Our robotics laboratory wants a small robot that balances on a single ball, to carry loads between benches and to show visitors how such a machine works.
We build our own equipment, and this one will be built in very small numbers.

1. Quantity: four robots a year.
2. Load: 10 kg, in a flat-bottomed crate 300 mm square placed on top.
3. Motion: it sets off in any direction without turning first, and turns on the spot. Speed is at least 0.4 m/s on the level.
4. Ramps: up to 8° with the full load.
5. Size: the load stands no higher than 570 mm above the floor. Its rigid parts, without the crate, stay inside a 400 mm circle when it turns, and loose leads inside 500 mm.
6. Mass: at most 15 kg ready to run, ball and batteries included, so that one person can lift it.
7. Power: it runs from the battery packs that we already own and charge (7.2 V, 3 Ah NiMH, 135 × 47 × 24 mm, six cells, two-pole plug). One hour a charge. Packs change without tools. It must shut down before the cells fall below 0.9 V each.
8. Safety: a stop button cuts the motors. The robot also cuts them itself when it leans too far. They stay off until someone restarts them.
9. Visibility: the drive and the electronics can be seen working, with nothing taken off.
10. Surroundings: dry rooms with smooth, hard floors.
11. Cost: materials and bought parts under €2,000 a robot.
12. Making: we are a small instrument workshop with one machinist. There is no money for moulds or dies.

## Design

## What the ball asks of the drive

I budget 8.7 kg for the body and 3.8 kg for the ball. With the crate, 18.7 kg rests on the ball and 22.5 kg on the floor.

The ramp is the hardest steady case. At 8° the floor force along the slope is 22.5 × 9.81 × sin 8° = 31 N, and the wheels must balance its moment about the ball's centre. Speed is easy by comparison, so the drive needs torque at low speed.

## Three wheels, 50° down from the top

Three wheels always touch a ball together. A fourth on a stiff frame would lift or need springs, and would add a motor and a driver to the cost.

The contact angle settles most of the layout. With a 216 mm ball and 100 mm wheels:

- **At 50°** each wheel presses, on the level, with 18.7 × 9.81 / (3 cos 50°) = 95 N. In the worst heading the ramp asks 2 × 31 / (3 cos 50°) = 32 N at one rim, or 1.6 N m.
- **At 60°** the same ramp asks 2.05 N m, more than the motor's 2 N m peak.
- **At 40°** the motors lean in so far that their brackets run into each other near the robot's axis.

The motors point up and inward. Pointing outward, a motor's corner would reach 206 mm from the axis and break the 400 mm circle. As built, the outermost rigid point is a wheel cover at 172 mm.

## A bought ball

A bowling ball is round, stiff and cheap, and sprayed rubber gives it grip. On the ramp the rim forces also push sideways, which shifts up to 32 / sin 50° = 42 N onto or off a wheel. The worst wheel then needs a friction coefficient of 32 / √(95² - 42²) = 0.38, to be tested. I take the 8 lb ball: a 16 lb one weighs 7.3 kg and would bring the robot to 16 kg.

## Steppers without gears

At 0.4 m/s a wheel turns at most at 49 rpm. Geared servomotors would bring backlash, just where a balancing loop reverses all the time, and encoders to pay for. A NEMA 23 stepper gives 1.3 N m nominal and 2 N m for a moment. Eighth steps of 0.225° move the rim by 0.2 mm.

The wheel's 95 N acts across the motor shaft, so the wheel must sit close. I use a double-shaft motor, hang it from its flange at the upper end and put the wheel on the rear shaft. From the wheel's middle to the near bearing is 25 mm, which gives 95 × 25 / 50.3 = 47 MPa in the 8 mm shaft. A 10 mm mounting plate on the wheel side would raise that to 66 MPa. A thrust bearing between hub and motor takes force along the shaft toward the motor.

## A wheel with one contact line

A double-row omniwheel shifts its contact sideways at every roller, which disturbs the balance. I use one row: six large rollers (23 mm) alternate with six small ones (14 mm), whose ends enter hollows in the large ones. All are barrels on the same 100 mm circle. The gap between neighbours is 2.5 mm at the rim, and the ball sinks only 0.02 mm into it.

Each roller runs on two shielded ball bearings. On the level the worst load is at a roller's end:

- Large roller, 695 bearings: 95 × 16.2 / 7 = 220 N, against 430 N static.
- Small roller, 623 bearings: 95 × 19.6 / 17.6 = 106 N, against 220 N static.

On the ramp one wheel can carry 95 + 42 = 137 N. That makes 317 N and 153 N, still inside the ratings.

The rollers are brass, turned from bar. Six milled forks of 7075-T6 fit inside the ring and carry axles of ground 303 stainless steel. Long axles are pressed into their forks. Short ones lie shut in between two forks, so the ring needs no glue and comes apart again. The turned hub is 6061-T6.

## Brackets and decks that can be seen through

Visibility decides for clear acrylic, and so does the workshop: flat sheet needs no tooling. Acrylic is brittle at threads, so the screws should carry little of the wheel load.

That load makes 95 N × 101 mm = 9.6 N m at the face plate. The face plate and a saddle plate stand in grooves 2 mm deep in two 10 mm cheeks, and the grooves take the moment. On the level the motor can lean on the saddle with up to 95 × 96 / 40 = 228 N. Each cheek has a tenon in the drive base. The M5 screws in the cheeks' sides only hold the joints shut, at 0.4 N m. The screws down through the base do carry load: the line of the wheel force meets the base's plane 135 mm outside the cheeks, so its vertical 61 N pulls the inner pair, 70 mm in from that edge, with 61 × 135 / 70 = 118 N.

Four 270 mm decks stand on six M6 rods. The drive base and top deck are 10 mm thick, the two between them 6 mm. Acetal sleeves set the upper spacings. The crate rests on the six cap nuts, directly over the posts, so it does not bend the top deck. At 10° of lean it needs a friction coefficient of tan 10° = 0.18 to stay put, which smooth chrome domes may not give, so a mat lies between: a ring of 3 mm rubber that leaves the view from above open.

The decks, sleeves and plates are cut, turned or milled singly. Acrylic is annealed after cutting and tapping.

## Packs, boards and leads in two bays

Two packs hold 43 Wh, too little for an hour at an estimated 45 W. Three in series give 21.6 V and 65 Wh. They stand on edge behind pairs of posts in the lower bay, around the motor drivers. A third bay with another 58 mm sleeve and 6 mm deck would lift the load to 582 mm, over the limit.

Each pack sits in two cradles, and a hook-and-loop strap round the pack and two posts holds it. With the strap open and the plugs parted, it slides out along its length.

The controller, power, regulator and switch boards stand on the middle deck, with the tilt sensors above the controller. Motor leads rise through slots in the lower decks. No cable crosses a moving joint.

The start button latches the motor relays. The red button drops them, and so does the controller past 10° of lean. Holding that lean with the load asks an estimated 1.5 N m of a wheel on the level, inside the 2 N m peak. Uphill on the 8° ramp about 0.7 of the slope's torque comes on top, and 1.5 + 0.7 × 1.6 = 2.6 N m is too much. The motors of item 4 must reach that for a moment, or the controller must cut at a smaller lean on ramps. The main relay opens at 17 V. The cut-off is set within an estimated 0.4 V, so a setting of 16.5 V could come at 16.1 V, or 0.89 V a cell.

## Building it and getting back in

1. Thread each roller ring dry as two halves, close them and screw the ring to its hub.
2. Build each motor into its bracket, then add the thrust bearing and wheel. Both hub screws lie under small rollers, where a key passes.
3. Screw the three drives under the base.
4. Stack the lower bay, sleeves, upper bay and top deck, and lay the mat on the cap nuts.
5. Slide in the packs, strap them, plug them together and set the body on the ball.

With the mat lifted off, six cap nuts free the top deck for work on the boards.

## Check against the brief

1. **Four a year:** not shown yet. No piece needs a mould or die, but the machinist's hours of item 12 are still open.
2. **10 kg crate:** to be tested. The roller bearings hold at the ramp's 137 N a wheel. The same force puts 137 × 25 / 50.3 = 68 MPa in the motor shaft and 13.8 N m on the bracket; the bracket, the life of the fork arms and the motor maker's limit for side load still need proof, with the longer motors of item 4 and the full 15 kg. A load off centre makes the robot lean and must be trimmed out. The mat's grip on the crate and on the nuts is to be tested too.
3. **Motion:** the layout gives every direction and the turn on the spot. The rated 61 rpm gives 0.5 m/s, to be tested under load.
4. **8° ramp with load:** missed as a steady duty. It needs 1.6 N m against 1.3 N m nominal, so at best short ramps can be taken on the peak current, to be tested. About 6° can be held. Before release, stronger motors and matching drivers must hold 1.6 × 25 / 22.5 = 1.8 N m at the full 15 kg, plus what balancing takes. The brackets' inner ends stand 31 mm from the robot's axis and would meet at 22 mm, so motors of this width can be at most (31 - 22) / sin 40° = 14 mm longer; their heat, beside acrylic, and their draw have to be worked out. The face plates end 1.7 mm under the drive base, so with such motors the base must rise by 14 × cos 40° - 1.7 = 9 mm, and the load to 527 mm.
5. **Size:** met. The load stands at 518 mm, rigid parts turn inside 345 mm, and the hanging logger plug stays inside 445 mm.
6. **Mass:** not shown yet. The estimate as drawn passes by under a tenth, so the first robot must be weighed, and the changes of items 4 and 8 come on top. The budget is 12.5 kg; a count piece by piece comes to 13.6 kg, which raises the wheel loads by 6% and the ramp's torque to about 1.7 N m. Of the 15 - 13.6 = 1.4 kg left, making the three 1.04 kg motors 14 mm longer takes about 3 × 1.04 × 14 / 76 = 0.6 kg. The legs must then weigh under 0.8 kg, or under 1.7 kg with a 6 lb ball, which is 2 × 0.45 = 0.9 kg lighter.
7. **Power:** 65 Wh / 45 W = 1.4 h, to be tested. The motors of item 4 may raise the average draw to 65 W at most, or the hour is lost. Tool-free change is met. The cell limit is missed: at the worst tolerance the cut-off leaves (17 - 0.4) / 18 = 0.92 V a cell on average, but a single weak cell is not seen. Before release the controller must also watch each pack, through sense leads from the joints between the packs, and stop when one drops behind the others, by a margin to be found in discharge tests.
8. **Safety:** missed as long as a cut lets the body fall. The relays give the cut-offs and the deliberate restart, to be tested on a tether. With the motors off nothing holds the body up, so it falls unless someone holds it or it is tethered. Before release it needs legs that drop whenever the motor relays open and catch it with its load; their spread and speed have to be worked out and tested, and when raised they must stay inside the 400 mm circle.
9. **Visibility:** met, with clear decks, brackets and wheel covers.
10. **Surroundings:** met for dry rooms; the bearings have shields only. Wear of the rubber coat is to be tested.
11. **Cost:** not costed; a priced list of materials and bought parts has to come in under €2,000 before release. The bowling ball, the steppers without gears or encoders, and the sheet frame serve it.
12. **Making:** met as to tooling, with single-piece work. Each robot needs 36 rollers, 18 forks and 36 axles, which is a lot for one machinist; the hours for four robots a year have to be worked out before release.

The motors run open loop, so a lost step or a slipping wheel shows only as tilt.

The model doesn't yet have the changes named in items 4, 7 and 8: it still has the 1.3 N m motors and their drivers, and it lacks the watch on each pack and the legs.

design.py (build123d, millimetres) builds the pieces and their assembly, and ends with product, the parts list, where each made piece names the folder of its shop programs. Its other words: bodies: what moves as one, the first standing still; joins: how the copies of a body hold; joints: a tree, each at 0 in the pose drawn; rolls: how it runs on the floor; cables: drawn only; order: each copy with the way it comes from, and how far; show: about six seconds of the product at work; along: threaded on before the wire is fixed; carries: the load of its use; yearly: how many are made in a year; spec: the ratings, loads, sizes and flows of such a product; drives: what moves each axis; tools: tool points with their payload; balances: it walks, flies, swims or balances; tolerances: datums, sizes and fits that matter, by piece. Part 1 of 2:

FILE: design.py
"""Ball-balancing robot: three steppers turn omniwheels on a rubber-coated bowling ball."""
import math

from build123d import *


UP = (Align.CENTER, Align.CENTER, Align.MIN)
DOWN = (Align.CENTER, Align.CENTER, Align.MAX)
CLEAR = {3: 3.4, 4: 4.5, 5: 5.5, 6: 6.6}  # clearance holes, by thread
PITCH = {2: 0.4, 3: 0.5, 4: 0.7, 5: 0.8, 6: 1}
EDGE = 0.3  # lead-in on bores, spigots and turned edges

# Ball and the three drives
BALL_D = 216
WHEEL_D = 100
ZENITH = 50  # contacts, from the top of the ball
TILT = 10
HEADING = 30  # the decks' x axis points at the first drive
DRIVES = (0, 120, 240)
WHEEL_PHASE = (18, 32, 46)
BALL_R, WHEEL_R = BALL_D / 2, WHEEL_D / 2

# Omniwheel: z along the shaft toward the motor, from the wheel's middle plane
PAIRS = 6  # of a large and a small roller
STEP = 360 / PAIRS
LARGE_D, LARGE_L = 23, 25.4
HOLLOW_D, WEB = 18.1, 11  # the hollows take the small rollers' ends; the web between them
SMALL_D, SMALL_L = 14, 21.6
LARGE_AT, SMALL_AT = WHEEL_R - LARGE_D / 2, WHEEL_R - SMALL_D / 2
# Each roller runs on two shielded ball bearings: (bore, outside, width, inner ring's outside, shield's outside)
SMALL_BEARING = (3, 10, 4, 5.2, 8.2)  # 623: 110 N with the payload on the roller's end, of 220 N static
LARGE_BEARING = (5, 13, 4, 7.6, 11.2)  # 695: 220 N with the payload on the roller's end, of 430 N static
SHOULDER, SEAT_EDGE, SHIELD_SUNK = 0.75, 0.2, 0.2  # the outer rings stop on a shoulder
RACE_W, RACE_DEPTH, RACE_PLAY = 1.6, 0.3, 0.01
BEARING_GRIP, JOURNAL_PLAY = 0.01, 0.01  # the outer rings turn under the load and are pressed in (N7); the inner rings slide on (f7)
AXLE_SEAT, STUB_D, STUB_L = 3.03, 2.97, 2.8  # a short axle lies shut in between two forks, on its stubs
TIP_SEAT, TIP_GRIP = 2.5, 0.02  # a long axle's tip is pressed into the far arm (H7/s6), up to its shoulder
END_PLAY = 0.05  # each side of a roller
FORK_T, FORK_CORNER, FORK_GAP, FORK_OUTER = 5, 1.3, 0.4, 15  # the forks lie inside the rollers
FORK_INNER, FORK_FACE = SMALL_L / 2 + END_PLAY, WEB / 2 + END_PLAY
LAND, FALL = 1, 0.7  # a fork touches the inner rings only, so far round the axle, and then falls away from the outer rings
HEAD_TOP, HEAD_HALF, NECK_W = 46, 8.2, 4.8
FOOT_AT, FOOT_W, FOOT_TO, FOOT_PLAY, FOOT_EDGE = 18, 7, 28, 0.1, 0.5
HUB_D, HUB_TOP, BOSS_D, BOSS_TOP = 52, 7.5, 18, 15
SET_SCREW_Z, SET_SCREW_L, SET_SCREWS = 11.5, 6, (0, 120)  # one on the shaft's flat and one on the round, each under a small roller for the key
SPIGOT_D, SPIGOT_H, SPIGOT_PLAY = 12, 3, 0.2
THRUST_D, THRUST_T, THRUST_RACE = 16, 5, 1.4  # F8-16M
SPACER_D, SPACER_T, SCALLOP_D = 38, 15, 7
COVER_D, COVER_T, COVER_BEVEL, COVER_BEVEL_ANGLE, COVER_EDGE = 96, 8, 5.2, 30, 1
COVER_SCREW_AT, COVER_SCREW_L, COVER_WASHER_T, COVER_BORE, KEY_HOLE_D = 14, 30, 0.5, (7.5, 3.2), 4
COVER_TOP = -FORK_T / 2 - SPACER_T

# Motor, NEMA 23 with a shaft at both ends: it hangs from its flange and carries the wheel on the rear shaft
MOTOR_W, MOTOR_L, CAP_T, EAR_T = 56.4, 76, 10, 5
MOTOR_HOLES, MOTOR_HOLE_D, PILOT_D, PILOT_H = 47.14, 5.1, 38.1, 1.6  # NEMA 23 flange
MOTOR_CHAMFER, FLUTE_R = 4, 4.8
SHAFT_D, SHAFT_OUT, SHAFT_FLAT, FLAT_L = 8, 21, 7.5, 15
SHAFT_PLAY = 0.01  # the shaft is 0 to 0.013 under its size, in the hub's H7 bore
MOTOR_BEARING_D, MOTOR_BEARING_T, CAP_WALL = 22, 7, 1.5  # 608
ROTOR_D, AIR_GAP, YOKE_D, POLE_W, SHOE_T, COIL_END = 34, 0.1, 50, 5, 1.5, 4
MAGNET_D, MAGNET_T = 30, 3
SOCKET_W, SOCKET_T, SOCKET_OUT = 30, 7, 11
MOTOR_Z = BOSS_TOP + THRUST_T
FLANGE_Z = MOTOR_Z + MOTOR_L

# Motor bracket, in the wheel's frame: x points away from the ball
PLATE_T = 10
BRACKET_W = 57  # between the cheeks
SADDLE_X, SADDLE_L = MOTOR_W / 2, 40
CHEEK_LIP = 4  # laps the motor's side, and is the wall of the housing
# Face and saddle plate stand in a housing in each cheek, which locates them and takes the wheel's 9.6 N m at under 4 MPa
HOUSING, HOUSING_PLAY, HOUSING_RELIEF = 2, 0.1, 6.6
PLATE_W = BRACKET_W + 2 * HOUSING
TENON_L, TENON_H, TENON_EDGE = 24, 6, 1  # each cheek stands in a mortise of the base
TENON_PLAY, SHEET_PLAY, SLOT_RELIEF = 0.2, 0.6, 1  # the inner faces locate, and a thick sheet has room outward
FACE_SCREWS, SADDLE_SCREW = (-14, 14), 7.5  # along the face plate; from the saddle's tip
BASE_SCREWS = (44, 100)  # from the robot's axis
CHEEK_SCREW_L, EDGE_THREAD, EDGE_DRILL = 20, 14, 17  # the screws only hold the joints shut, at 0.4 N m
BASE_SCREW_L, BASE_THREAD, BASE_DRILL, HEAD_HOLE_D = 25, 16, 19, 9.5  # the lower deck is open over the heads
SHAFT_HOLE_D, PILOT_PLAY, PILOT_DEPTH = 12, 0.1, 2
CHEEK_Y, TENON_AT = (BRACKET_W + PLATE_T) / 2, sum(BASE_SCREWS) / 2

# Decks and posts
DECK_D, POST_AT, POSTS = 270, 122, 6
BASE_Z, BASE_T, LOWER_T, MIDDLE_T, TOP_T = 317, 10, 6, 6, 10
WASHER_T, NUT_T, THIN_NUT_T, LOCK_NUT_T = 1.6, 5.2, 3.2, 7  # M6
BASE_WASHER_T = 1  # M5
ROD_L, ROD_IN_CAP = 205, 6
CAP_NUT_H = 12
MAT_D, MAT_BORE, MAT_T = 264, 220, 3  # a rubber ring on the cap nuts keeps the crate from sliding
SLEEVE_D, SLEEVE_BORE, LOWER_SLEEVE_L, UPPER_SLEEVE_L = 12, 6.4, 58, 73
LOWER_Z = BASE_Z + BASE_T + 2 * WASHER_T + THIN_NUT_T
LOWER_TOP = LOWER_Z + LOWER_T
SLEEVE_Z = LOWER_TOP + WASHER_T + 2 * NUT_T + THIN_NUT_T  # on three nuts, jammed together
MIDDLE_Z = SLEEVE_Z + LOWER_SLEEVE_L
MIDDLE_TOP = MIDDLE_Z + MIDDLE_T
TOP_Z = MIDDLE_TOP + UPPER_SLEEVE_L
TOP = TOP_Z + TOP_T
LEAD_SLOT = (24, 14)  # the motor leads and their plug pass
BASE_SLOT_AT, LOWER_SLOT_AT = 96, 68

# Batteries, on edge behind three pairs of posts; with its strap open, a pack slides out along its length
PACKS, LEAD_ENDS = (30, 150, 270), (-1, 1, -1)
PACK_L, PACK_H, PACK_T, PACK_CAP, PACK_Z = 135, 47, 24, 8, 351
PACK_AT = POST_AT * math.cos(math.pi / POSTS) - SLEEVE_D / 2 - PACK_T / 2
CRADLE_T, CRADLE_W, CRADLE_H, CRADLE_AT, TAB_W, TAB_PLAY, PACK_PLAY = 5, 34, 20, 34, 16, 0.5, 0.5
STRAP_W, STRAP_T, STRAP_Z, STRAP_LAP, CAP_EDGE = 12, 1.5, 376, 50, 2

# Boards as (length, width, screw x, screw y), and where their middles lie on the decks
BOARD_T, BOARD_CORNER, BOARD_HOLE_D = 1.6, 1.5, 3.2
BOARDS = {"controller": (88, 104, 39, 47), "sensor": (92, 104, 39, 47), "power": (72, 56, 32, 24), "regulator": (72, 47, 32, 19.5), "switch": (47, 72, 19.5, 32),
          "driver": (66, 60, 29, 26), "keypad": (66, 44, 29, 18)}
CENTRES = {"controller": (0, 0), "power": (-10, -85), "regulator": (-4, 83.5), "switch": (85.5, 0)}
LAMP_BOARD, LAMP_SCREWS, LAMP_CENTRES = (54, 22), [(11, -7), (11, 7)], [(-61, -30), (-61, -6)]
MODULE_BOARD, MODULE_SCREWS, MODULE_HOLE_D = (41, 17), [(-17.5, -4), (17.5, 4)], 2.2  # gyro boards
DRIVERS, DRIVER_AT = (330, 90, 210), 56  # each serves the drive 30 degrees on
STANDOFF_FLATS, DRIVER_STANDOFF, BOARD_STANDOFF, LAMP_STANDOFF, SENSOR_STANDOFF = 5.5, 10, 20, 25, 30
STUD_L, LONG_STUD_L, STANDOFF_THREAD, BOARD_SCREW_L = 6, 8, 7.5, 8  # the long stud passes a board
DRIVER_Z, BOARD_Z, LAMP_Z = LOWER_TOP + DRIVER_STANDOFF, MIDDLE_TOP + BOARD_STANDOFF, MIDDLE_TOP + LAMP_STANDOFF
SENSOR_Z = BOARD_Z + BOARD_T + SENSOR_STANDOFF
BLOCK_W, BLOCK_H, BLOCK_SCREWS = 42, 18, [(-12, -12), (12, 12)]
BLOCK_THREADS = {3: (8, 10), 2: (6, 8)}  # depth of thread and of drill
# Where the sockets stand on their boards, and the direction in which their pins count. Sockets that take the same plug carry the same voltages
SOCKETS = {"controller": {"supply": (28, 45, 0), "driver 1": (13, 46, 0), "driver 2": (-2.5, 46, 0), "driver 3": (-18, 46, 0), "sensor": (24, -44, 0), "switch": (30, -29, 90),
                          "keypad": (-24, 16, 90), "logger": (-14, -32, 90), "lamps 1": (-20, -14, 90), "lamps 2": (-20, -0.5, 90)},
           "sensor": {"controller": (8, -30, 0), "module 1": (36, -12, 180), "module 2": (12, 38, 270)},
           "power": {"battery": (29, 11, 90), "driver 3": (-23, 22, 0), "driver 2": (-13, 22, 0), "driver 1": (-3, 22, 0), "regulator": (7, 22, 0), "switch": (20, 22, 0)},
           "regulator": {"in": (28, 7, 90), "out": (20, -18, 0)}, "switch": {"power": (-15, -21, 0), "controller": (-19, -9, 90)},
           "driver": {"motor": (-1, 24, 0), "power": (-18, -23.5, 0), "signal": (-28, 0, 90)},
           "lamp": {"controller": (22, 0, 90)}, "module": {"sensor": (11.5, 0, 90)}, "keypad": {"ribbon": (0, 17.5, 0)}}
SWITCHES, SWITCH_W, SWITCH_H, SWITCH_CAP = {"Main": (6, -11), "Start": (6, 10)}, 12, 16, (10, 7)
STOP_AT, STOP_H, STOP_CAP = (7, 26), 11, (12, 10)  # the red button stands clear of the post in front of the other two
KEYPAD_ANGLE, KEYPAD_AT, KEYPAD_BASE_T, KEYPAD_FRAME_T, KEYPAD_CORNER, KEYPAD_WINDOW = 150, 100, 8, 3, 4, (49, 37)  # it rides parked on the middle deck
KEYPAD_NOTCH = (24, 10)  # room for the ribbon's plug
PAD_D, PAD_TIP, PAD_T, PAD_PITCH = 8, 6.7, 2, (42, 30)  # its rubber feet
KEY_PITCH, KEY_W, KEY_H, KEY_CAP = (16, 15), 12, 3.5, (11, 5)
KEYPAD_Z = MIDDLE_TOP + PAD_T + KEYPAD_BASE_T + KEYPAD_FRAME_T

# Heat sinks: the flat back lies on y = 0, the fins (count, depth) stand along z
FIN_PITCH, FIN_T, SINK_BACK = 5.5, 1.5, 6
SINK_THREAD, SINK_DRILL = 6, 8  # screws from under the board
REGULATOR_FINS, REGULATOR_SINK_H, REGULATOR_SINK_AT, REGULATOR_SCREW_Z = (6, 15), 40, (-17, 0.5), 17
DRIVER_FINS, DRIVER_SINK_H, DRIVER_SINK_AT, CHIP_SCREW_Z = (8, 24), 45, 17, 12  # sheds 6 W
SINK_FEET = [(-1.5 * FIN_PITCH, SINK_BACK / 2), (1.5 * FIN_PITCH, SINK_BACK / 2)]
CHIP_W, CHIP_T, CHIP_H, CHIP_LIFT, CHIP_SCREWS = 38, 4, 15, 4, (-3 * FIN_PITCH, 3 * FIN_PITCH)  # 25-pin zigzag package
CHIP_PINS = [((k - 12) * 1.27, -2.5 - 4 * (k % 2)) for k in range(25)]
TAB_T, TO220_PINS_AT = 1.3, 3.15

# Harness
PLUG_L, PLUG_W, PLUG_T, PLUG_PITCH = 44, 14, 8, 6  # two-pole battery plug in its socket
RIBBON_PITCH, IDC_PLUG = 1.27, (17, 6, 11)


def polar(r, angle):
    return r * math.cos(math.radians(angle)), r * math.sin(math.radians(angle))


def turned(point, angle):
    c, s = polar(1, angle)
    return point[0] * c - point[1] * s, point[0] * s + point[1] * c


def barrel(d, z):
    """Radius of a roller at z from its middle: its outline is the wheel's circle."""
    return d / 2 - WHEEL_R + math.sqrt(WHEEL_R**2 - z**2)


def upright(x, z):
    """A point of the wheel's frame as (distance from the robot's axis, height over the base's underside)."""
    r, h = turned((BALL_R + WHEEL_R + x, z), 90 - ZENITH)
    return r, h + BALL_R - BASE_Z


def fork_outline():
    """Half of a fork, from the foot to the arm's top. Each head is square to both axles that it holds, and has a land for either bearing."""
    c, s = polar(1, STEP / 2)
    low, high = LARGE_AT - HEAD_HALF, LARGE_AT + HEAD_HALF
    large, small = LARGE_BEARING[0] / 2 + LAND, SMALL_BEARING[0] / 2 + LAND
    on_wall = lambda u, y: ((u - y * s) / c, y)
    belly, inner = SMALL_AT - SMALL_D / 2 + WHEEL_R, FORK_INNER + FALL
    return [(FOOT_AT, (FOOT_W - FOOT_PLAY) / 2), (FOOT_TO, (FOOT_W - FOOT_PLAY) / 2), (FOOT_TO + 2.5, NECK_W / 2), on_wall(low, NECK_W / 2),
            turned((low, -FORK_FACE - FALL), STEP / 2), *[turned((LARGE_AT + u, -FORK_FACE), STEP / 2) for u in (-large, large)],
            on_wall(LARGE_AT + large, FORK_OUTER), on_wall(high, FORK_OUTER), (HEAD_TOP, (high - HEAD_TOP * c) / s), (HEAD_TOP, inner),
            (SMALL_AT + small, FORK_INNER), (SMALL_AT - small, FORK_INNER), (belly - math.sqrt((WHEEL_R + FORK_GAP) ** 2 - inner**2), inner)]


def cheek_outline():
    heel, corner = upright(-MOTOR_W / 2, FLANGE_Z + PLATE_T), upright(SADDLE_X + PLATE_T, FLANGE_Z - SADDLE_L)
    x, z, half = SADDLE_X - CHEEK_LIP, FLANGE_Z - CHEEK_LIP, TENON_L / 2
    tenon = [(half, 0), (half, TENON_H - TENON_EDGE), (half - TENON_EDGE, TENON_H)]
    return [(heel[0], 0), heel, upright(-MOTOR_W / 2, z), upright(x, z), upright(x, FLANGE_Z - SADDLE_L), corner, (corner[0], 0),
            *[(TENON_AT + r, h) for r, h in tenon], *[(TENON_AT - r, h) for r, h in reversed(tenon)]]


def housing_outline(more=0):
    """The L that face and saddle plate stand in, from its outer corner on. Both legs run out of the cheek."""
    grow = HOUSING_PLAY / 2 + more
    left, low = -MOTOR_W / 2 - PLATE_T, FLANGE_Z - SADDLE_L - PLATE_T
    x0, x1, z0, z1 = SADDLE_X - grow, SADDLE_X + PLATE_T + grow, FLANGE_Z - grow, FLANGE_Z + PLATE_T + grow
    return [upright(*p) for p in ((x1, z1), (left, z1), (left, z0), (x0, z0), (x0, low), (x1, low))]


RELIEF_AT = upright(*[v + HOUSING_PLAY / 2 + EDGE - HOUSING_RELIEF / math.sqrt(8) for v in (SADDLE_X + PLATE_T, FLANGE_Z + PLATE_T)])
SIDE_SCREWS = [*[(x, FLANGE_Z + PLATE_T / 2) for x in FACE_SCREWS], (SADDLE_X + PLATE_T / 2, FLANGE_Z - SADDLE_L + SADDLE_SCREW)]
POST_HOLES = [polar(POST_AT, k * 360 / POSTS) for k in range(POSTS)]
CHEEK_HOLES = [turned((r, y), a) for a in DRIVES for r in BASE_SCREWS for y in (-CHEEK_Y, CHEEK_Y)]
FLANGE_HOLES = [(x * MOTOR_HOLES / 2, y * MOTOR_HOLES / 2) for x in (-1, 1) for y in (-1, 1)]
FOOT_HOLES = [polar(FOOT_AT, k * STEP) for k in range(PAIRS)]
COVER_HOLES = [polar(COVER_SCREW_AT, STEP / 2 + k * 120) for k in range(3)]

# What each deck has: slots as (centre, length, width, angle, corner radius); those without a radius take a tenon, and have reliefs
BASE_SLOTS = [*[(polar(BASE_SLOT_AT, a), *LEAD_SLOT, a, 6) for a in DRIVES],
              *[(turned((TENON_AT, s * (CHEEK_Y + SHEET_PLAY / 2)), a), TENON_L + TENON_PLAY, PLATE_T + TENON_PLAY + SHEET_PLAY, a, 0) for a in DRIVES for s in (-1, 1)]]
LOWER_SLOTS = [*[(polar(LOWER_SLOT_AT, a), *LEAD_SLOT, a, 6) for a in DRIVES],
               *[(turned((PACK_AT, s * CRADLE_AT), a), TAB_W + TAB_PLAY, CRADLE_T + TAB_PLAY, a, 0) for a in PACKS for s in (-1, 1)]]


def deck(thickness, slots=(), holes=()):
    with BuildPart() as plate:
        with BuildSketch():
            Circle(DECK_D / 2)
            for centre, length, width, angle, corner in slots:
                with Locations(Location(centre, angle)):
                    if corner:
                        RectangleRounded(length, width, corner, mode=Mode.SUBTRACT)
                    else:
                        Rectangle(length, width, mode=Mode.SUBTRACT)
                        with GridLocations(length, width, 2, 2):
                            Circle(SLOT_RELIEF, mode=Mode.SUBTRACT)
        extrude(amount=thickness)
        for d, places in ((CLEAR[6], POST_HOLES), *holes):
            with Locations(*places):
                Hole(d / 2)
    return plate.part


def make_drive_base():
    return deck(BASE_T, BASE_SLOTS, [(CLEAR[5], CHEEK_HOLES)])


def make_lower_deck():
    return deck(LOWER_T, LOWER_SLOTS, [(3, LOWER_TAPS), (HEAD_HOLE_D, CHEEK_HOLES)])


def make_middle_deck():
    return deck(MIDDLE_T, MIDDLE_SLOTS, [(3, MIDDLE_TAPS)])


def make_top_deck():
    return deck(TOP_T)


def sleeve(length):
    with BuildPart() as tube:
        Cylinder(SLEEVE_D / 2, length, align=UP)
        chamfer(tube.edges().filter_by(GeomType.CIRCLE), EDGE)
        Hole(SLEEVE_BORE / 2)
    return tube.part


def make_lower_sleeve():
    return sleeve(LOWER_SLEEVE_L)


def make_upper_sleeve():
    return sleeve(UPPER_SLEEVE_L)


def make_battery_cradle():
    radius = (PACK_T + PACK_PLAY) / 2
    with BuildPart() as cradle:
        with BuildSketch():
            Rectangle(CRADLE_W, CRADLE_H, align=(Align.CENTER, Align.MIN))
            Rectangle(TAB_W, LOWER_T, align=(Align.CENTER, Align.MAX))
            with Locations((0, PACK_Z - LOWER_TOP + radius)):
                Circle(radius, mode=Mode.SUBTRACT)
        extrude(amount=CRADLE_T)
    return cradle.part


def cheek_blank():
    with BuildPart() as blank:
        with BuildSketch():
            Polygon(*cheek_outline(), align=None)
        extrude(amount=PLATE_T)
    return blank.part


def make_cheek():
    with BuildPart() as cheek:
        add(cheek_blank())
        with BuildSketch(Plane.XY.offset(PLATE_T)):
            Polygon(*housing_outline(), align=None)
            with Locations(RELIEF_AT):
                Circle(HOUSING_RELIEF / 2)
        extrude(amount=-HOUSING, mode=Mode.SUBTRACT)
        for z, more in ((PLATE_T - EDGE, 0), (PLATE_T, EDGE)):
            with BuildSketch(Plane.XY.offset(z)):
                Polygon(*housing_outline(more), align=None)
        loft(mode=Mode.SUBTRACT)
        with Locations(*[upright(*p) for p in SIDE_SCREWS]):
            Hole(CLEAR[5] / 2)
        with Locations(*[Location((r, 0, PLATE_T / 2), (-90, 0, 0)) for r in BASE_SCREWS]):
            Hole(5 / 2, BASE_THREAD)
            Hole((5 - PITCH[5]) / 2, BASE_DRILL)
    return cheek.part


def make_mirrored_cheek():
    with BuildPart() as cheek:
        add(make_cheek())
        mirror(about=Plane.XY.offset(PLATE_T / 2), mode=Mode.REPLACE)
    return cheek.part


def edge_holes(xs):
    return [Location((x, side * PLATE_W / 2, PLATE_T / 2), (-90 * side, 0, 0)) for x in xs for side in (-1, 1)]


def make_face_plate():
    with BuildPart() as plate:
        with Locations((PLATE_T / 2, 0)):
            Box(MOTOR_W + PLATE_T, PLATE_W, PLATE_T, align=UP)
        Cylinder((PILOT_D + PILOT_PLAY) / 2, PILOT_DEPTH, align=UP, mode=Mode.SUBTRACT)  # NEMA 23 pilot
        Cone((PILOT_D + PILOT_PLAY) / 2 + EDGE, (PILOT_D + PILOT_PLAY) / 2, EDGE, align=UP, mode=Mode.SUBTRACT)
        Hole(SHAFT_HOLE_D / 2)
        with Locations(*FLANGE_HOLES):
            Hole(4 / 2)
        with Locations(*edge_holes(FACE_SCREWS)):
            Hole(5 / 2, EDGE_THREAD)
            Hole((5 - PITCH[5]) / 2, EDGE_DRILL)
    return plate.part


def make_saddle_plate():
    with BuildPart() as plate:
        Box(SADDLE_L, PLATE_W, PLATE_T, align=(Align.MIN, Align.CENTER, Align.MIN))
        with Locations(*edge_holes([SADDLE_SCREW])):
            Hole(5 / 2, EDGE_THREAD)
            Hole((5 - PITCH[5]) / 2, EDGE_DRILL)
    return plate.part


def roller(d, length, bearing, web, hollow=0):
    """The two bearings lie flush with the faces of the web."""
    seat, bore, floor = (bearing[1] - BEARING_GRIP) / 2, bearing[1] / 2 - SHOULDER, web / 2 - bearing[2]
    with BuildPart() as body:
        with BuildSketch(Plane.XZ):
            with BuildLine():
                end = barrel(d, length / 2)
                ThreePointArc((end, -length / 2), (d / 2, 0), (end, length / 2))
                wall = [(hollow / 2, length / 2), (hollow / 2, web / 2)] if hollow else []
                half = [(end, length / 2), *wall, (seat + SEAT_EDGE, web / 2), (seat, web / 2 - SEAT_EDGE), (seat, floor), (bore, floor)]
                Polyline(*half, *[(r, -z) for r, z in reversed(half)])
            make_face()
        revolve(axis=Axis.Z)
    return body.part


def make_large_roller():
    return roller(LARGE_D, LARGE_L, LARGE_BEARING, WEB, HOLLOW_D)


def make_small_roller():
    return roller(SMALL_D, SMALL_L, SMALL_BEARING, SMALL_L)


def make_short_axle():
    with BuildPart() as axle:
        Cylinder((LARGE_BEARING[0] - JOURNAL_PLAY) / 2, WEB)
        chamfer(axle.edges().filter_by(GeomType.CIRCLE), EDGE)
        Cylinder(STUB_D / 2, WEB + 2 * STUB_L)
        ends = axle.edges().group_by(Axis.Z)
        chamfer(ends[0] + ends[-1], EDGE)
    return axle.part


def make_long_axle():
    with BuildPart() as axle:
        Cylinder((TIP_SEAT + TIP_GRIP) / 2, 2 * FORK_OUTER)
        with Locations((0, 0, -FORK_INNER)):
            Cylinder((SMALL_BEARING[0] - JOURNAL_PLAY) / 2, FORK_INNER + FORK_OUTER, align=UP)
        ends = axle.edges().group_by(Axis.Z)
        chamfer(ends[0] + ends[-1], EDGE)
    return axle.part


def fork_face():
    half = fork_outline()
    other = [(x, -y) for x, y in half]
    with BuildSketch() as face:
        with BuildLine():
            Polyline(*half)
            Polyline(*other)
            ThreePointArc(half[0], (FOOT_AT - half[0][1], 0), other[0])
            ThreePointArc(half[-1], (SMALL_AT - SMALL_D / 2 - FORK_GAP, 0), other[-1])
        make_face()
        inside = [side[k] for side in (half, other) for k in (2, 3, 7, -1)]
        fillet([v for v in face.vertices() if min(math.dist((v.X, v.Y), p) for p in inside) < 0.01], FORK_CORNER)
    return face.sketch


def axle_holes():
    """A fork's three seats of the larger size: where each enters, and which way. The first is the long axle's."""
    x, y = turned((LARGE_AT, -FORK_FACE), STEP / 2)
    c, s = polar(1, STEP / 2)
    return [((SMALL_AT, FORK_OUTER, 0), (0, -1, 0)), *[((x, side * y, 0), (s, -side * c, 0)) for side in (-1, 1)]]


def make_roller_fork():
    with BuildPart() as fork:
        extrude(fork_face(), amount=FORK_T / 2, both=True)
        with Locations((FOOT_AT, 0)):
            Hole(CLEAR[3] / 2)
        with Locations(Location((SMALL_AT, 0, 0), (90, 0, 0))):
            Hole(TIP_SEAT / 2)
        with Locations(*[Plane(at, z_dir=way) for at, way in axle_holes()]):  # all run through into the small roller's pocket
            Cylinder(AXLE_SEAT / 2, 2 * STUB_L, align=UP, mode=Mode.SUBTRACT)
            Cone(AXLE_SEAT / 2 + EDGE, AXLE_SEAT / 2, EDGE, align=UP, mode=Mode.SUBTRACT)
    return fork.part


def make_wheel_hub():
    low = -FORK_T / 2
    with BuildPart() as hub:
        with BuildSketch(Plane.XZ) as section:
            Polygon((SHAFT_D / 2, low - SPIGOT_H), (SPIGOT_D / 2, low - SPIGOT_H), (SPIGOT_D / 2, low), (HUB_D / 2, low), (HUB_D / 2, HUB_TOP),
                    (BOSS_D / 2, HUB_TOP), (BOSS_D / 2, BOSS_TOP), (SHAFT_D / 2, BOSS_TOP), align=None)
            corners = section.vertices().group_by(Axis.Y)
            chamfer(corners[0] + corners[-1] + section.vertices().group_by(Axis.X)[-1], EDGE)
        revolve(axis=Axis.Z)
        with BuildSketch(Plane.XY.offset(low)):  # seats for the forks' feet
            with PolarLocations((FOOT_AT + HUB_D / 2) / 2, PAIRS):
                SlotCenterToCenter(HUB_D / 2 - FOOT_AT, FOOT_W)
        extrude(amount=FORK_T, mode=Mode.SUBTRACT)
        with BuildSketch(Plane.XY.offset(low)):
            with PolarLocations((FOOT_AT + HUB_D / 2) / 2, PAIRS):
                SlotCenterToCenter(HUB_D / 2 - FOOT_AT, FOOT_W + 2 * FOOT_EDGE)
        extrude(amount=FOOT_EDGE, taper=45, mode=Mode.SUBTRACT)
        with Locations(*FOOT_HOLES, *COVER_HOLES):
            Hole(3 / 2)
        with Locations(*[Rot(0, 0, a) * Location((BOSS_D / 2, 0, SET_SCREW_Z), (0, 90, 0)) for a in SET_SCREWS]):
            Hole(4 / 2, BOSS_D / 2)
    return hub.part


def make_cover_spacer():
    with BuildPart() as spacer:
        with BuildSketch():
            Circle(SPACER_D / 2)
            Circle((SPIGOT_D + SPIGOT_PLAY) / 2, mode=Mode.SUBTRACT)
            with Locations(*FOOT_HOLES):  # room for the fork screws' heads
                Circle(SCALLOP_D / 2, mode=Mode.SUBTRACT)
        extrude(amount=SPACER_T)
        with Locations(*COVER_HOLES):
            Hole(CLEAR[3] / 2)
    return spacer.part


def make_wheel_cover():
    r, rise = COVER_D / 2, COVER_BEVEL * math.tan(math.radians(COVER_BEVEL_ANGLE))
    with BuildPart() as cover:
        with BuildSketch(Plane.XZ):
            Polygon((SHAFT_D / 2, 0), (r - COVER_BEVEL, 0), (r, rise), (r, COVER_T - COVER_EDGE), (r - COVER_EDGE, COVER_T), (SHAFT_D / 2, COVER_T), align=None)
        revolve(axis=Axis.Z)
        with Locations(*FOOT_HOLES):
            Hole(KEY_HOLE_D / 2)
        with Locations(*[Location((x, y, 0), (180, 0, 0)) for x, y in COVER_HOLES]):
            CounterBoreHole(CLEAR[3] / 2, COVER_BORE[0] / 2, COVER_BORE[1])
    return cover.part


def screw_holes(name):
    return [(x * BOARDS[name][2], y * BOARDS[name][3]) for x in (-1, 1) for y in (-1, 1)]


def shifted(points, by):
    return [(x + by[0], y + by[1]) for x, y in points]


LOWER_TAPS = [turned(p, a) for a in DRIVERS for p in shifted(screw_holes("driver"), (DRIVER_AT, 0))]
MIDDLE_TAPS = [*[p for name, centre in CENTRES.items() for p in shifted(screw_holes(name), centre)], *[p for centre in LAMP_CENTRES for p in shifted(LAMP_SCREWS, centre)]]
MIDDLE_SLOTS = [((-13, -55), 48, 14, 0, 6), ((-2, 56), 44, 14, 0, 6), ((42, -72), 24, 18, 90, 6)]  # ways for the leads
MORE_HOLES = {"sensor": BLOCK_SCREWS, "regulator": shifted(SINK_FEET, REGULATOR_SINK_AT), "driver": shifted([turned(p, -90) for p in SINK_FEET], (DRIVER_SINK_AT, 0))}
BLOCK_FACES = [Rot(0, 0, a) * Pos(BLOCK_W / 2, 0, BLOCK_H / 2) * Rot(0, 90, 0) * Rot(0, 0, -90) for a in (0, 90)]
KEYS = [[(row * KEY_PITCH[0], side * KEY_PITCH[1] / 2) for side in (-1, 1)] for row in (-1, 0, 1)]


def bare_board(size, holes, hole_d=BOARD_HOLE_D):
    with BuildPart() as laminate:
        with BuildSketch():
            RectangleRounded(*size, BOARD_CORNER)
        extrude(amount=BOARD_T)
        with Locations(*holes):
            Hole(hole_d / 2)
    return laminate.part


def board(name):
    return bare_board(BOARDS[name][:2], screw_holes(name) + MORE_HOLES.get(name, []))


def make_controller_board():
    return board("controller")


def make_sensor_board():
    return board("sensor")


def make_power_board():
    return board("power")


def make_regulator_board():
    return board("regulator")


def make_switch_board():
    return board("switch")


def make_driver_board():
    return board("driver")


def make_keypad_board():
    return board("keypad")


def make_lamp_board():
    return bare_board(LAMP_BOARD, LAMP_SCREWS)


def make_gyro_board():
    return bare_board(MODULE_BOARD, MODULE_SCREWS, MODULE_HOLE_D)


def fin_outline(fins):
    (count, depth), points = fins, []
    for k in range(count):
        x = ((count - 1) / 2 - k) * FIN_PITCH
        points += [(x + FIN_T / 2, SINK_BACK if k else 0), (x + FIN_T / 2, depth), (x - FIN_T / 2, depth), (x - FIN_T / 2, SINK_BACK if k < count - 1 else 0)]
    return points


def heat_sink(fins, height, screws, screw_z):
    with BuildPart() as sink:
        with BuildSketch():
            Polygon(*fin_outline(fins), align=None)
        extrude(amount=height)
        with Locations(*[Location((x, 0, screw_z), (90, 0, 0)) for x in screws]):
            Hole(3 / 2)
        with Locations(*[Location((x, y, 0), (180, 0, 0)) for x, y in SINK_FEET]):
            Hole(3 / 2, SINK_THREAD)
            Hole((3 - PITCH[3]) / 2, SINK_DRILL)
    return sink.part


def make_driver_sink():
    return heat_sink(DRIVER_FINS, DRIVER_SINK_H, CHIP_SCREWS, CHIP_SCREW_Z)


def make_regulator_sink():
    return heat_sink(REGULATOR_FINS, REGULATOR_SINK_H, [0], REGULATOR_SCREW_Z)


def make_sensor_block():
    """Holds the two gyro boards square to each other."""
    with BuildPart() as block:
        Box(BLOCK_W, BLOCK_W, BLOCK_H, align=UP)
        below = [Location((x, y, 0), (180, 0, 0)) for x, y in BLOCK_SCREWS]
        beside = [face * Pos(x, y) for face in BLOCK_FACES for x, y in MODULE_SCREWS]
        for d, places in ((3, below), (2, beside)):
            with Locations(*places):
                Hole(d / 2, BLOCK_THREADS[d][0])
                Hole((d - PITCH[d]) / 2, BLOCK_THREADS[d][1])
    return block.part


def make_keypad_base():
    length, width = BOARDS["keypad"][:2]
    with BuildPart() as base:
        with BuildSketch():
            RectangleRounded(length, width, KEYPAD_CORNER)
            with Locations((0, width / 2)):
                RectangleRounded(KEYPAD_NOTCH[0], 2 * KEYPAD_NOTCH[1], KEYPAD_CORNER, mode=Mode.SUBTRACT)
        extrude(amount=KEYPAD_BASE_T)
        with Locations(*screw_holes("keypad")):
            Hole(3 / 2)
    return base.part


def make_keypad_frame():
    length, width = BOARDS["keypad"][:2]
    with BuildPart() as frame:
        with BuildSketch():
            RectangleRounded(length, width, KEYPAD_CORNER)
            with Locations((0, width / 2)):  # open to the ribbon's side
                RectangleRounded(KEYPAD_WINDOW[0], 2 * KEYPAD_WINDOW[1], KEYPAD_CORNER, mode=Mode.SUBTRACT)
        extrude(amount=KEYPAD_FRAME_T)
        with Locations(*screw_holes("keypad")):
            Hole(CLEAR[3] / 2)
    return frame.part


# Bought parts


def make_ball():
    with BuildPart() as ball:
        Sphere(BALL_R)
    return ball.part


def motor_outline(fluted=True):
    with BuildSketch() as outline:
        Rectangle(MOTOR_W, MOTOR_W)
        chamfer(outline.vertices(), MOTOR_CHAMFER if fluted else MOTOR_CHAMFER / 2)
        with Locations(*FLANGE_HOLES):
            Circle(FLUTE_R if fluted else MOTOR_HOLE_D / 2, mode=Mode.SUBTRACT)
        if fluted:
            with PolarLocations(MOTOR_HOLES / math.sqrt(2), 4, 45):
                Rectangle(MOTOR_W, 2 * FLUTE_R, align=(Align.MIN, Align.CENTER), mode=Mode.SUBTRACT)
    return outline.sketch


def motor_cap(flange):
    """An end cap from its outer face inward, with its bearing seat and room for the coil ends."""
    with BuildPart() as cap:
        extrude(motor_outline(), amount=CAP_T)
        if flange:
            extrude(motor_outline(fluted=False), amount=EAR_T)
            Cylinder(PILOT_D / 2, PILOT_H, align=DOWN)
        with Locations((0, 0, CAP_WALL)):
            Cylinder(MOTOR_BEARING_D / 2, CAP_T, align=UP, mode=Mode.SUBTRACT)
        with BuildSketch(Plane.XY.offset(CAP_T)):
            Circle(YOKE_D / 2)
            Circle(MOTOR_BEARING_D / 2 + 3, mode=Mode.SUBTRACT)
        extrude(amount=-COIL_END - 1, mode=Mode.SUBTRACT)
        Hole(SHAFT_D / 2 + 0.2)
    return cap.part


def make_motor_stator():
    with BuildPart() as stator:
        with BuildSketch():
            add(motor_outline())
            Circle(YOKE_D / 2, mode=Mode.SUBTRACT)
            Circle(ROTOR_D / 2 + SHOE_T)
            with PolarLocations((ROTOR_D + YOKE_D) / 4 + 1, 8):
                Rectangle((YOKE_D - ROTOR_D) / 2, POLE_W)
            with PolarLocations(ROTOR_D / 2, 8, 22.5):
                Rectangle(4 * SHOE_T, 2, mode=Mode.SUBTRACT)
            Circle(ROTOR_D / 2 + AIR_GAP, mode=Mode.SUBTRACT)
        extrude(amount=MOTOR_L - 2 * CAP_T)
    return stator.part


def make_motor_winding():
    stack = MOTOR_L - 2 * CAP_T
    with BuildPart() as coils:
        with PolarLocations((ROTOR_D + YOKE_D) / 4 + 0.3, 8):
            Box(5, POLE_W + 2 * COIL_END, stack + 2 * COIL_END)
            Box(6, POLE_W, stack, mode=Mode.SUBTRACT)
    return coils.part


def make_motor_rotor():
    with BuildPart() as rotor:
        with Locations((0, 0, -SHAFT_OUT)):
            Cylinder((SHAFT_D - SHAFT_PLAY) / 2, MOTOR_L + 2 * SHAFT_OUT, align=UP)
        chamfer(rotor.edges().filter_by(GeomType.CIRCLE), 0.5)
        with Locations((0, 0, MOTOR_L / 2)):
            Cylinder(SHAFT_D / 2 + 1.5, MOTOR_L - 2 * (CAP_WALL + MOTOR_BEARING_T))
            Cylinder(MAGNET_D / 2, MAGNET_T)
        for z, align in ((MAGNET_T / 2, UP), (-MAGNET_T / 2, DOWN)):
            with Locations((0, 0, MOTOR_L / 2 + z)):
                Cylinder(ROTOR_D / 2, (MOTOR_L - MAGNET_T) / 2 - CAP_T, align=align)
        with Locations((SHAFT_FLAT - SHAFT_D / 2, 0, -SHAFT_OUT)):
            Box(SHAFT_D, SHAFT_D, FLAT_L, align=(Align.MIN, Align.CENTER, Align.MIN), mode=Mode.SUBTRACT)
    return rotor.part


def make_motor_socket():
    """The white socket on the rear cap, with the lead's plug in it."""
    with BuildPart() as socket:
        Box(SOCKET_OUT, SOCKET_W, SOCKET_T, align=(Align.MIN, Align.CENTER, Align.MIN))
        with Locations((3, 0, SOCKET_T)):
            Box(SOCKET_OUT, SOCKET_W - 3, SOCKET_T - 2, align=(Align.MIN, Align.CENTER, Align.MAX), mode=Mode.SUBTRACT)
        with Locations((3, 0, 2)):
            Box(SOCKET_OUT - 4, SOCKET_W - 5, SOCKET_T - 3, align=(Align.MIN, Align.CENTER, Align.MIN))
    return socket.part


def ring(bore, d, height):
    with BuildPart() as part:
        Cylinder(d / 2, height, align=UP)
        Hole(bore / 2)
    return part.part


def make_thrust_shaft_washer():
    """The washer that turns, with the caged balls."""
    with BuildPart() as race:
        Cylinder(THRUST_D / 2, THRUST_RACE, align=UP)
        with Locations((0, 0, THRUST_T / 2)):
            Cylinder(THRUST_D / 2 - 0.3, 0.8)
            Cylinder(THRUST_D / 2 - 1.2, THRUST_T - 2 * THRUST_RACE)
        Hole(SHAFT_D / 2)
    return race.part


def inner_ring(bearing):
    bore, _, width, outside, _ = bearing
    with BuildPart() as part:
        add(ring(bore, outside, width))
        with Locations((0, 0, (width - RACE_W) / 2)):
            add(ring(outside - 2 * RACE_DEPTH, outside + 1, RACE_W), mode=Mode.SUBTRACT)
    return part.part


def outer_ring(bearing):
    """With its balls and its two shields."""
    _, d, width, inner, shield = bearing
    with BuildPart() as part:
        Cylinder(d / 2, width, align=UP)
        chamfer(part.edges().filter_by(GeomType.CIRCLE), SEAT_EDGE)
        with Locations((0, 0, 0), (0, 0, width)):
            Cylinder(shield / 2, 2 * SHIELD_SUNK, mode=Mode.SUBTRACT)
        Hole(inner / 2 + SHIELD_SUNK)
        with Locations((0, 0, (width - RACE_W) / 2 + RACE_PLAY)):
            add(ring(inner - 2 * (RACE_DEPTH - RACE_PLAY), shield, RACE_W - 2 * RACE_PLAY))
    return part.part


def key_socket(flats, depth, top):
    with BuildPart() as part:
        with BuildSketch(Plane.XY.offset(top)):
            RegularPolygon(flats / 2, 6, major_radius=False)
        extrude(amount=-depth)
    return part.part


def cap_screw(d, length):
    head, flats = {2: (3.8, 1.5), 3: (5.5, 2.5), 4: (7, 3), 5: (8.5, 4)}[d]
    with BuildPart() as screw:
        Cylinder(head / 2, d, align=UP)
        Cylinder(d / 2, length, align=DOWN)
        ends = screw.edges().group_by(Axis.Z)
        chamfer(ends[0] + ends[-1], d / 10)
        add(key_socket(flats, 0.55 * d, d), mode=Mode.SUBTRACT)
    return screw.part


def pan_screw(length):
    with BuildPart() as screw:
        Cylinder(5.6 / 2, 2.4, align=UP)
        fillet(screw.edges().group_by(Axis.Z)[-1], 1.2)
        Cylinder(3 / 2, length, align=DOWN)
        with Locations((0, 0, 2.4)):
            Box(3, 0.7, 1.4, align=DOWN, mode=Mode.SUBTRACT)
            Box(0.7, 3, 1.4, align=DOWN, mode=Mode.SUBTRACT)
    return screw.part


def make_set_screw():
    with BuildPart() as screw:
        Cylinder(4 / 2, SET_SCREW_L, align=DOWN)
        chamfer(screw.edges().group_by(Axis.Z)[0], 0.5)
        add(key_socket(2, 2, 0), mode=Mode.SUBTRACT)
    return screw.part


def make_rod():
    with BuildPart() as rod:
        Cylinder(6 / 2, ROD_L, align=DOWN)
        chamfer(rod.edges().group_by(Axis.Z)[0], 0.6)
    return rod.part


def nut(height, domed=False, collar=0):
    with BuildPart() as part:
        Cylinder(5.8, height, align=UP)
        chamfer(part.edges().filter_by(GeomType.CIRCLE), 0.7)
        with BuildSketch():
            RegularPolygon(10 / 2, 6, major_radius=False)
        extrude(amount=height, mode=Mode.INTERSECT)
        if domed:
            with BuildSketch(Plane.XZ) as dome:
                Rectangle(4.75, CAP_NUT_H, align=(Align.MIN, Align.MIN))
                fillet(dome.vertices().group_by(Axis.Y)[-1].sort_by(Axis.X)[-1], 4.5)
            revolve(axis=Axis.Z)
        if collar:
            with Locations((0, 0, height)):
                Cone(4.7, 4, collar - height, align=UP)
        Cylinder(6 / 2, 7.2, align=UP, mode=Mode.SUBTRACT)
    return part.part


def make_battery_pack():
    """The sleeve over six sub-C cells, between the end caps."""
    with BuildPart() as pack:
        with BuildSketch(Plane.XZ):
            SlotOverall(PACK_H, PACK_T, rotation=90)
        extrude(amount=PACK_L / 2 - PACK_CAP, both=True)
    return pack.part


def make_battery_cap():
    with BuildPart() as cap:
        with BuildSketch(Plane.XZ):
            SlotOverall(PACK_H, PACK_T, rotation=90)
        extrude(amount=-PACK_CAP)
        fillet(cap.edges().group_by(Axis.Y)[-1], CAP_EDGE)
        with BuildSketch(Plane.XZ.offset(-PACK_CAP)):
            SlotOverall(PACK_H - 9, PACK_T - 9, rotation=90)
        extrude(amount=1.5, mode=Mode.SUBTRACT)
    return cap.part


def make_battery_strap():
    """Drawn tight round the pack's ends and the two posts in front of it; its ends lap on the outside."""
    with BuildPart() as strap:
        with BuildSketch():
            for grow, mode in ((STRAP_T, Mode.ADD), (0, Mode.SUBTRACT)):
                with BuildSketch(mode=mode) as loop:
                    with Locations((SLEEVE_D / 2, 0)):
                        Rectangle(PACK_T + SLEEVE_D + 2 * grow, PACK_L + 2 * grow)
                    fillet(loop.vertices().group_by(Axis.X)[-1], SLEEVE_D / 2 + grow)
                    fillet(loop.vertices().group_by(Axis.X)[0], CAP_EDGE + grow)
            with Locations((PACK_T / 2 + SLEEVE_D + STRAP_T, 0)):
                Rectangle(STRAP_T, STRAP_LAP, align=(Align.MIN, Align.CENTER))
        extrude(amount=STRAP_W / 2, both=True)
    return strap.part


def standoff(length, stud=STUD_L):
    with BuildPart() as post:
        with BuildSketch():
            RegularPolygon(STANDOFF_FLATS / 2, 6, major_radius=False)
        extrude(amount=length)
        Cylinder(3 / 2, stud, align=DOWN)
        with Locations((0, 0, length)):
            Hole(3 / 2, STANDOFF_THREAD)
    return post.part


def make_driver_chip():
    with BuildPart() as chip:
        with Locations((0, 0, CHIP_LIFT)):
            Box(CHIP_W, CHIP_T, CHIP_H, align=(Align.CENTER, Align.MAX, Align.MIN))
        with Locations(*[Location((x, 0, CHIP_SCREW_Z), (90, 0, 0)) for x in CHIP_SCREWS]):
            Hole(CLEAR[3] / 2)
        with Locations(*CHIP_PINS):
            Box(0.55, 0.4, CHIP_LIFT + 0.4, align=UP)
        with Locations(*[(x, y, CHIP_LIFT) for x, y in CHIP_PINS[1::2]]):
            Box(0.55, 3, 0.4, align=(Align.CENTER, Align.MIN, Align.MIN))
    return chip.part


def make_regulator():
    """TO-220, with its tab on the sink."""
    back = (Align.CENTER, Align.MAX, Align.MIN)
    with BuildPart() as chip:
        with Locations((0, 0, 4)):
            Box(10, 4.4, 9, align=back)
            Box(10, TAB_T, 15.8, align=back)
        with Locations(Location((0, 0, REGULATOR_SCREW_Z), (90, 0, 0))):
            Hole(3.6 / 2)
        with Locations(*[(k * 2.54, -TO220_PINS_AT) for k in (-1, 0, 1)]):
            Box(0.8, 0.5, 4, align=UP)
    return chip.part


def make_switch_body():
    with BuildPart() as body:
        Box(SWITCH_W, SWITCH_W, SWITCH_H, align=UP)
        fillet(body.edges().filter_by(Axis.Z), 1)
    return body.part


def make_switch_cap():
    with BuildPart() as cap:
        Box(4, 4, 2, align=UP)
        with Locations((0, 0, 2)):
            Box(SWITCH_CAP[0], SWITCH_CAP[0], SWITCH_CAP[1] - 2, align=UP)
        fillet(cap.edges().group_by(Axis.Z)[-1], 1)
    return cap.part


def make_stop_switch():
    with BuildPart() as body:
        Box(SWITCH_W, SWITCH_W, STOP_H - 2, align=UP)
        fillet(body.edges().filter_by(Axis.Z), 1)
        Cylinder(SWITCH_W / 2 - 1, STOP_H, align=UP)
    return body.part


def make_stop_cap():
    with BuildPart() as cap:
        Cylinder(2.5, 2, align=UP)
        with Locations((0, 0, 2)):
            Cylinder(STOP_CAP[0] / 2, STOP_CAP[1], align=UP)
        fillet(cap.edges().group_by(Axis.Z)[-1], 3)
    return cap.part


def make_key():
    with BuildPart() as key:
        Box(KEY_W, KEY_W, KEY_H, align=UP)
        Box(4, 4, KEY_H + 1, align=UP)
        with Locations((0, 0, KEY_H + 1)):
            Box(KEY_CAP[0], KEY_CAP[0], KEY_CAP[1], align=UP)
        fillet(key.edges().group_by(Axis.Z)[-1], 1.5)
    return key.part


def make_keypad_foot():
    with BuildPart() as foot:
        Cone(PAD_TIP / 2, PAD_D / 2, PAD_T, align=DOWN)
    return foot.part


def make_battery_plug():
    """Plug and socket, latched together."""
    with BuildPart() as plug:
        Box(PLUG_W - 1.5, PLUG_T - 1.5, PLUG_L)
        with Locations((0, 0, -3)):
            Box(PLUG_W, PLUG_T, PLUG_L / 2)
        with Locations((0, -PLUG_T / 2, 8)):
            Box(4, 4, 18)
        with GridLocations(PLUG_PITCH, 0, 2, 1):
            with Locations((0, 0, -PLUG_L / 2), (0, 0, PLUG_L / 2)):
                Cylinder(2.2, 8, mode=Mode.SUBTRACT)
    return plug.part


def make_logger_plug():
    with BuildPart() as plug:
        Box(*IDC_PLUG, align=DOWN)
        with Locations((0, IDC_PLUG[1] / 2, -IDC_PLUG[2])):
            Box(3.6, 1.6, 6, align=UP)
        with Locations((0, 0, -IDC_PLUG[2])):
            with GridLocations(2 * RIBBON_PITCH, 2 * RIBBON_PITCH, 5, 2):
                Box(1, 1, 5, align=UP, mode=Mode.SUBTRACT)
    return plug.part


# Places


def on_deck(z, angle=0):
    return Pos(0, 0, z) * Rot(0, 0, HEADING + angle)


FLIP = Rot(180, 0, 0)
DRIVE_AT = [on_deck(BALL_R, a) * Rot(0, ZENITH - 90, 0) * Pos(BALL_R + WHEEL_R, 0, 0) for a in DRIVES]
MOTOR_AT = [at * Pos(0, 0, MOTOR_Z) for at in DRIVE_AT]
WHEEL_AT = [at * Rot(0, 0, phase) for at, phase in zip(DRIVE_AT, WHEEL_PHASE)]
FORK_AT = [at * Rot(0, 0, k * STEP) for at in WHEEL_AT for k in range(PAIRS)]
SMALL_ROLLER_AT = [at * Pos(SMALL_AT, 0, 0) * Rot(-90, 0, 0) for at in FORK_AT]
LARGE_ROLLER_AT = [at * Rot(0, 0, STEP / 2) * Pos(LARGE_AT, 0, 0) * Rot(-90, 0, 0) for at in FORK_AT]
SMALL_BEARING_AT = [at * end * Pos(0, 0, SMALL_L / 2 - SMALL_BEARING[2]) for at in SMALL_ROLLER_AT for end in (Pos(), FLIP)]
LARGE_BEARING_AT = [at * end * Pos(0, 0, WEB / 2 - LARGE_BEARING[2]) for at in LARGE_ROLLER_AT for end in (Pos(), FLIP)]
SET_SCREW_AT = [at * Rot(0, 0, a) * Pos(tip + SET_SCREW_L, 0, SET_SCREW_Z) * Rot(0, 90, 0) for at in WHEEL_AT
                for a, tip in zip(SET_SCREWS, (SHAFT_FLAT - SHAFT_D / 2, (SHAFT_D - SHAFT_PLAY) / 2))]
CHEEK_AT = {side: [on_deck(BASE_Z, a) * Pos(0, side * CHEEK_Y + PLATE_T / 2) * Rot(90, 0, 0) for a in DRIVES] for side in (-1, 1)}

COVER_SEAT_AT = [at * Pos(x, y, COVER_TOP - COVER_T + COVER_BORE[1]) * FLIP for at in WHEEL_AT for x, y in COVER_HOLES]
SIDE_SCREW_AT = [at * Location((x, side * (BRACKET_W / 2 + PLATE_T), z), (-90 * side, 0, 0)) for at in DRIVE_AT for side in (-1, 1) for x, z in SIDE_SCREWS]
PACK_PLACES = [on_deck(0, a) * Pos(PACK_AT, 0, 0) for a in PACKS]
WASHER_LEVELS = (BASE_Z - WASHER_T, BASE_Z + BASE_T, LOWER_Z - WASHER_T, LOWER_TOP, TOP)
NUT_LEVELS = (LOWER_TOP + WASHER_T, SLEEVE_Z - NUT_T)
THIN_NUT_LEVELS = (BASE_Z + BASE_T + WASHER_T, LOWER_TOP + WASHER_T + NUT_T)

BOARD_AT = {name: on_deck(BOARD_Z) * Pos(*centre) for name, centre in CENTRES.items()}
SWITCH_AT = {name: BOARD_AT["switch"] * Pos(*at, BOARD_T) for name, at in {**SWITCHES, "Stop": STOP_AT}.items()}
DRIVER_PLACES = [on_deck(DRIVER_Z, a) * Pos(DRIVER_AT, 0) for a in DRIVERS]
DRIVER_SINK_PLACES = [at * Pos(DRIVER_SINK_AT, 0, BOARD_T) * Rot(0, 0, -90) for at in DRIVER_PLACES]
REGULATOR_SINK_PLACE = BOARD_AT["regulator"] * Pos(*REGULATOR_SINK_AT, BOARD_T)
LAMP_PLACES = [on_deck(LAMP_Z) * Pos(*centre) for centre in LAMP_CENTRES]
BLOCK_PLACE = on_deck(SENSOR_Z + BOARD_T)
MODULE_PLACES = [BLOCK_PLACE * face for face in BLOCK_FACES]
KEYPAD_PLACE = on_deck(KEYPAD_Z, KEYPAD_ANGLE) * Pos(KEYPAD_AT, 0)
KEY_PLACES = [[KEYPAD_PLACE * Pos(x, y, BOARD_T) for x, y in row] for row in KEYS]
DRIVER_SCREW_AT = [at * Pos(x, y) for at in DRIVER_PLACES for x, y in screw_holes("driver")]
BOARD_SCREW_AT = [at * Pos(x, y) for name, at in BOARD_AT.items() for x, y in screw_holes(name)]
LAMP_SCREW_AT = [at * Pos(x, y) for at in LAMP_PLACES for x, y in LAMP_SCREWS]
SENSOR_SCREW_AT = [on_deck(SENSOR_Z) * Pos(x, y) for x, y in screw_holes("sensor")]
# The loose plugs, from one end to the other, in the decks' frame
BATTERY_PLUGS = [((-157, -51, 343), (-134, -60, 379)), ((-128, -30, 402), (-100, -64, 399)), ((104, -107, 367), (100, -104, 411))]
LOGGER_PLUG = (-193, 88, 278)


def plug_place(start, end):
    """A plug pair lies along its z, with its two poles side by side along x."""
    along, middle = Vector(end) - Vector(start), (Vector(end) + Vector(start)) / 2
    return Plane(middle, x_dir=along.cross(Vector(middle.X, middle.Y, 0)), z_dir=along).location


def on_posts(*levels):
    return [on_deck(z) * Pos(x, y) for z in levels for x, y in POST_HOLES]


def copies(piece, places):
    return [place * piece for place in places]


if __name__ == "__main__":
    assembly = Compound(children=[
        Pos(0, 0, BALL_R) * make_ball(),  # Ball
        on_deck(BASE_Z) * make_drive_base(),  # Drive base
        on_deck(LOWER_Z) * make_lower_deck(),  # Lower deck
        on_deck(MIDDLE_Z) * make_middle_deck(),  # Middle deck
        on_deck(TOP_Z) * make_top_deck(),  # Top deck
        *copies(make_rod(), on_posts(TOP + WASHER_T + ROD_IN_CAP)),  # Post rod
        *copies(make_lower_sleeve(), on_posts(SLEEVE_Z)),  # Lower sleeve
        *copies(make_upper_sleeve(), on_posts(MIDDLE_TOP)),  # Upper sleeve
        *copies(ring(6.4, 12, WASHER_T), on_posts(*WASHER_LEVELS)),  # Post washer
        *copies(nut(NUT_T), on_posts(*NUT_LEVELS)),  # Post nut
        *copies(nut(THIN_NUT_T), on_posts(*THIN_NUT_LEVELS)),  # Thin nut
        *copies(nut(NUT_T, collar=LOCK_NUT_T), [at * FLIP for at in on_posts(BASE_Z - WASHER_T)]),  # Lock nut
        *copies(nut(4.8, domed=True), on_posts(TOP + WASHER_T)),  # Cap nut
        on_deck(TOP + WASHER_T + CAP_NUT_H) * ring(MAT_BORE, MAT_D, MAT_T),  # Crate mat
        *copies(make_cheek(), CHEEK_AT[1]),  # Cheek
        *copies(make_mirrored_cheek(), CHEEK_AT[-1]),  # Mirrored cheek
        *copies(make_face_plate(), [at * Pos(0, 0, FLANGE_Z) for at in DRIVE_AT]),  # Face plate
        *copies(make_saddle_plate(), [at * Pos(SADDLE_X + PLATE_T, 0, FLANGE_Z - SADDLE_L) * Rot(0, -90, 0) for at in DRIVE_AT]),  # Saddle plate
        *copies(cap_screw(5, CHEEK_SCREW_L), SIDE_SCREW_AT),  # Cheek screw
        *copies(cap_screw(5, BASE_SCREW_L), [on_deck(BASE_Z + BASE_T + BASE_WASHER_T) * Pos(*p) for p in CHEEK_HOLES]),  # Base screw
        *copies(ring(5.3, 10, BASE_WASHER_T), [on_deck(BASE_Z + BASE_T) * Pos(*p) for p in CHEEK_HOLES]),  # Base washer
        *copies(cap_screw(4, 14), [at * Pos(x, y, FLANGE_Z - EAR_T) * FLIP for at in DRIVE_AT for x, y in FLANGE_HOLES]),  # Motor screw
        *copies(make_motor_stator(), [at * Pos(0, 0, CAP_T) for at in MOTOR_AT]),  # Motor stator
        *copies(make_motor_winding(), [at * Pos(0, 0, MOTOR_L / 2) for at in MOTOR_AT]),  # Motor winding
        *copies(motor_cap(flange=True), [at * Pos(0, 0, MOTOR_L) * FLIP for at in MOTOR_AT]),  # Motor flange
        *copies(motor_cap(flange=False), MOTOR_AT),  # Motor rear cap
        *copies(ring(SHAFT_D, MOTOR_BEARING_D, MOTOR_BEARING_T), [at * Pos(0, 0, z) for at in MOTOR_AT for z in (CAP_WALL, MOTOR_L - CAP_WALL - MOTOR_BEARING_T)]),  # Motor bearing
        *copies(make_motor_socket(), [at * Pos(MOTOR_W / 2, 0, 0) for at in MOTOR_AT]),  # Motor socket
        *copies(make_motor_rotor(), [at * Pos(0, 0, MOTOR_Z) for at in WHEEL_AT]),  # Motor rotor
        *copies(ring(SHAFT_D + 0.2, THRUST_D, THRUST_RACE), [at * Pos(0, 0, -THRUST_RACE) for at in MOTOR_AT]),  # Thrust bearing seat
        *copies(make_thrust_shaft_washer(), [at * Pos(0, 0, BOSS_TOP) for at in WHEEL_AT]),  # Thrust bearing race
        *copies(make_wheel_hub(), WHEEL_AT),  # Wheel hub
        *copies(make_set_screw(), SET_SCREW_AT),  # Hub set screw, thread lock
        *copies(make_roller_fork(), FORK_AT),  # Roller fork
        *copies(cap_screw(3, 10), [at * Pos(FOOT_AT, 0, -FORK_T / 2) * FLIP for at in FORK_AT]),  # Fork screw, locking patch
        *copies(make_small_roller(), SMALL_ROLLER_AT),  # Small roller
        *copies(make_large_roller(), LARGE_ROLLER_AT),  # Large roller
        *copies(make_long_axle(), SMALL_ROLLER_AT),  # Long axle
        *copies(make_short_axle(), LARGE_ROLLER_AT),  # Short axle
        *copies(outer_ring(SMALL_BEARING), SMALL_BEARING_AT),  # Small bearing outer ring
        *copies(inner_ring(SMALL_BEARING), SMALL_BEARING_AT),  # Small bearing inner ring
        *copies(outer_ring(LARGE_BEARING), LARGE_BEARING_AT),  # Large bearing outer ring
        *copies(inner_ring(LARGE_BEARING), LARGE_BEARING_AT),  # Large bearing inner ring
        *copies(make_cover_spacer(), [at * Pos(0, 0, COVER_TOP) for at in WHEEL_AT]),  # Cover spacer
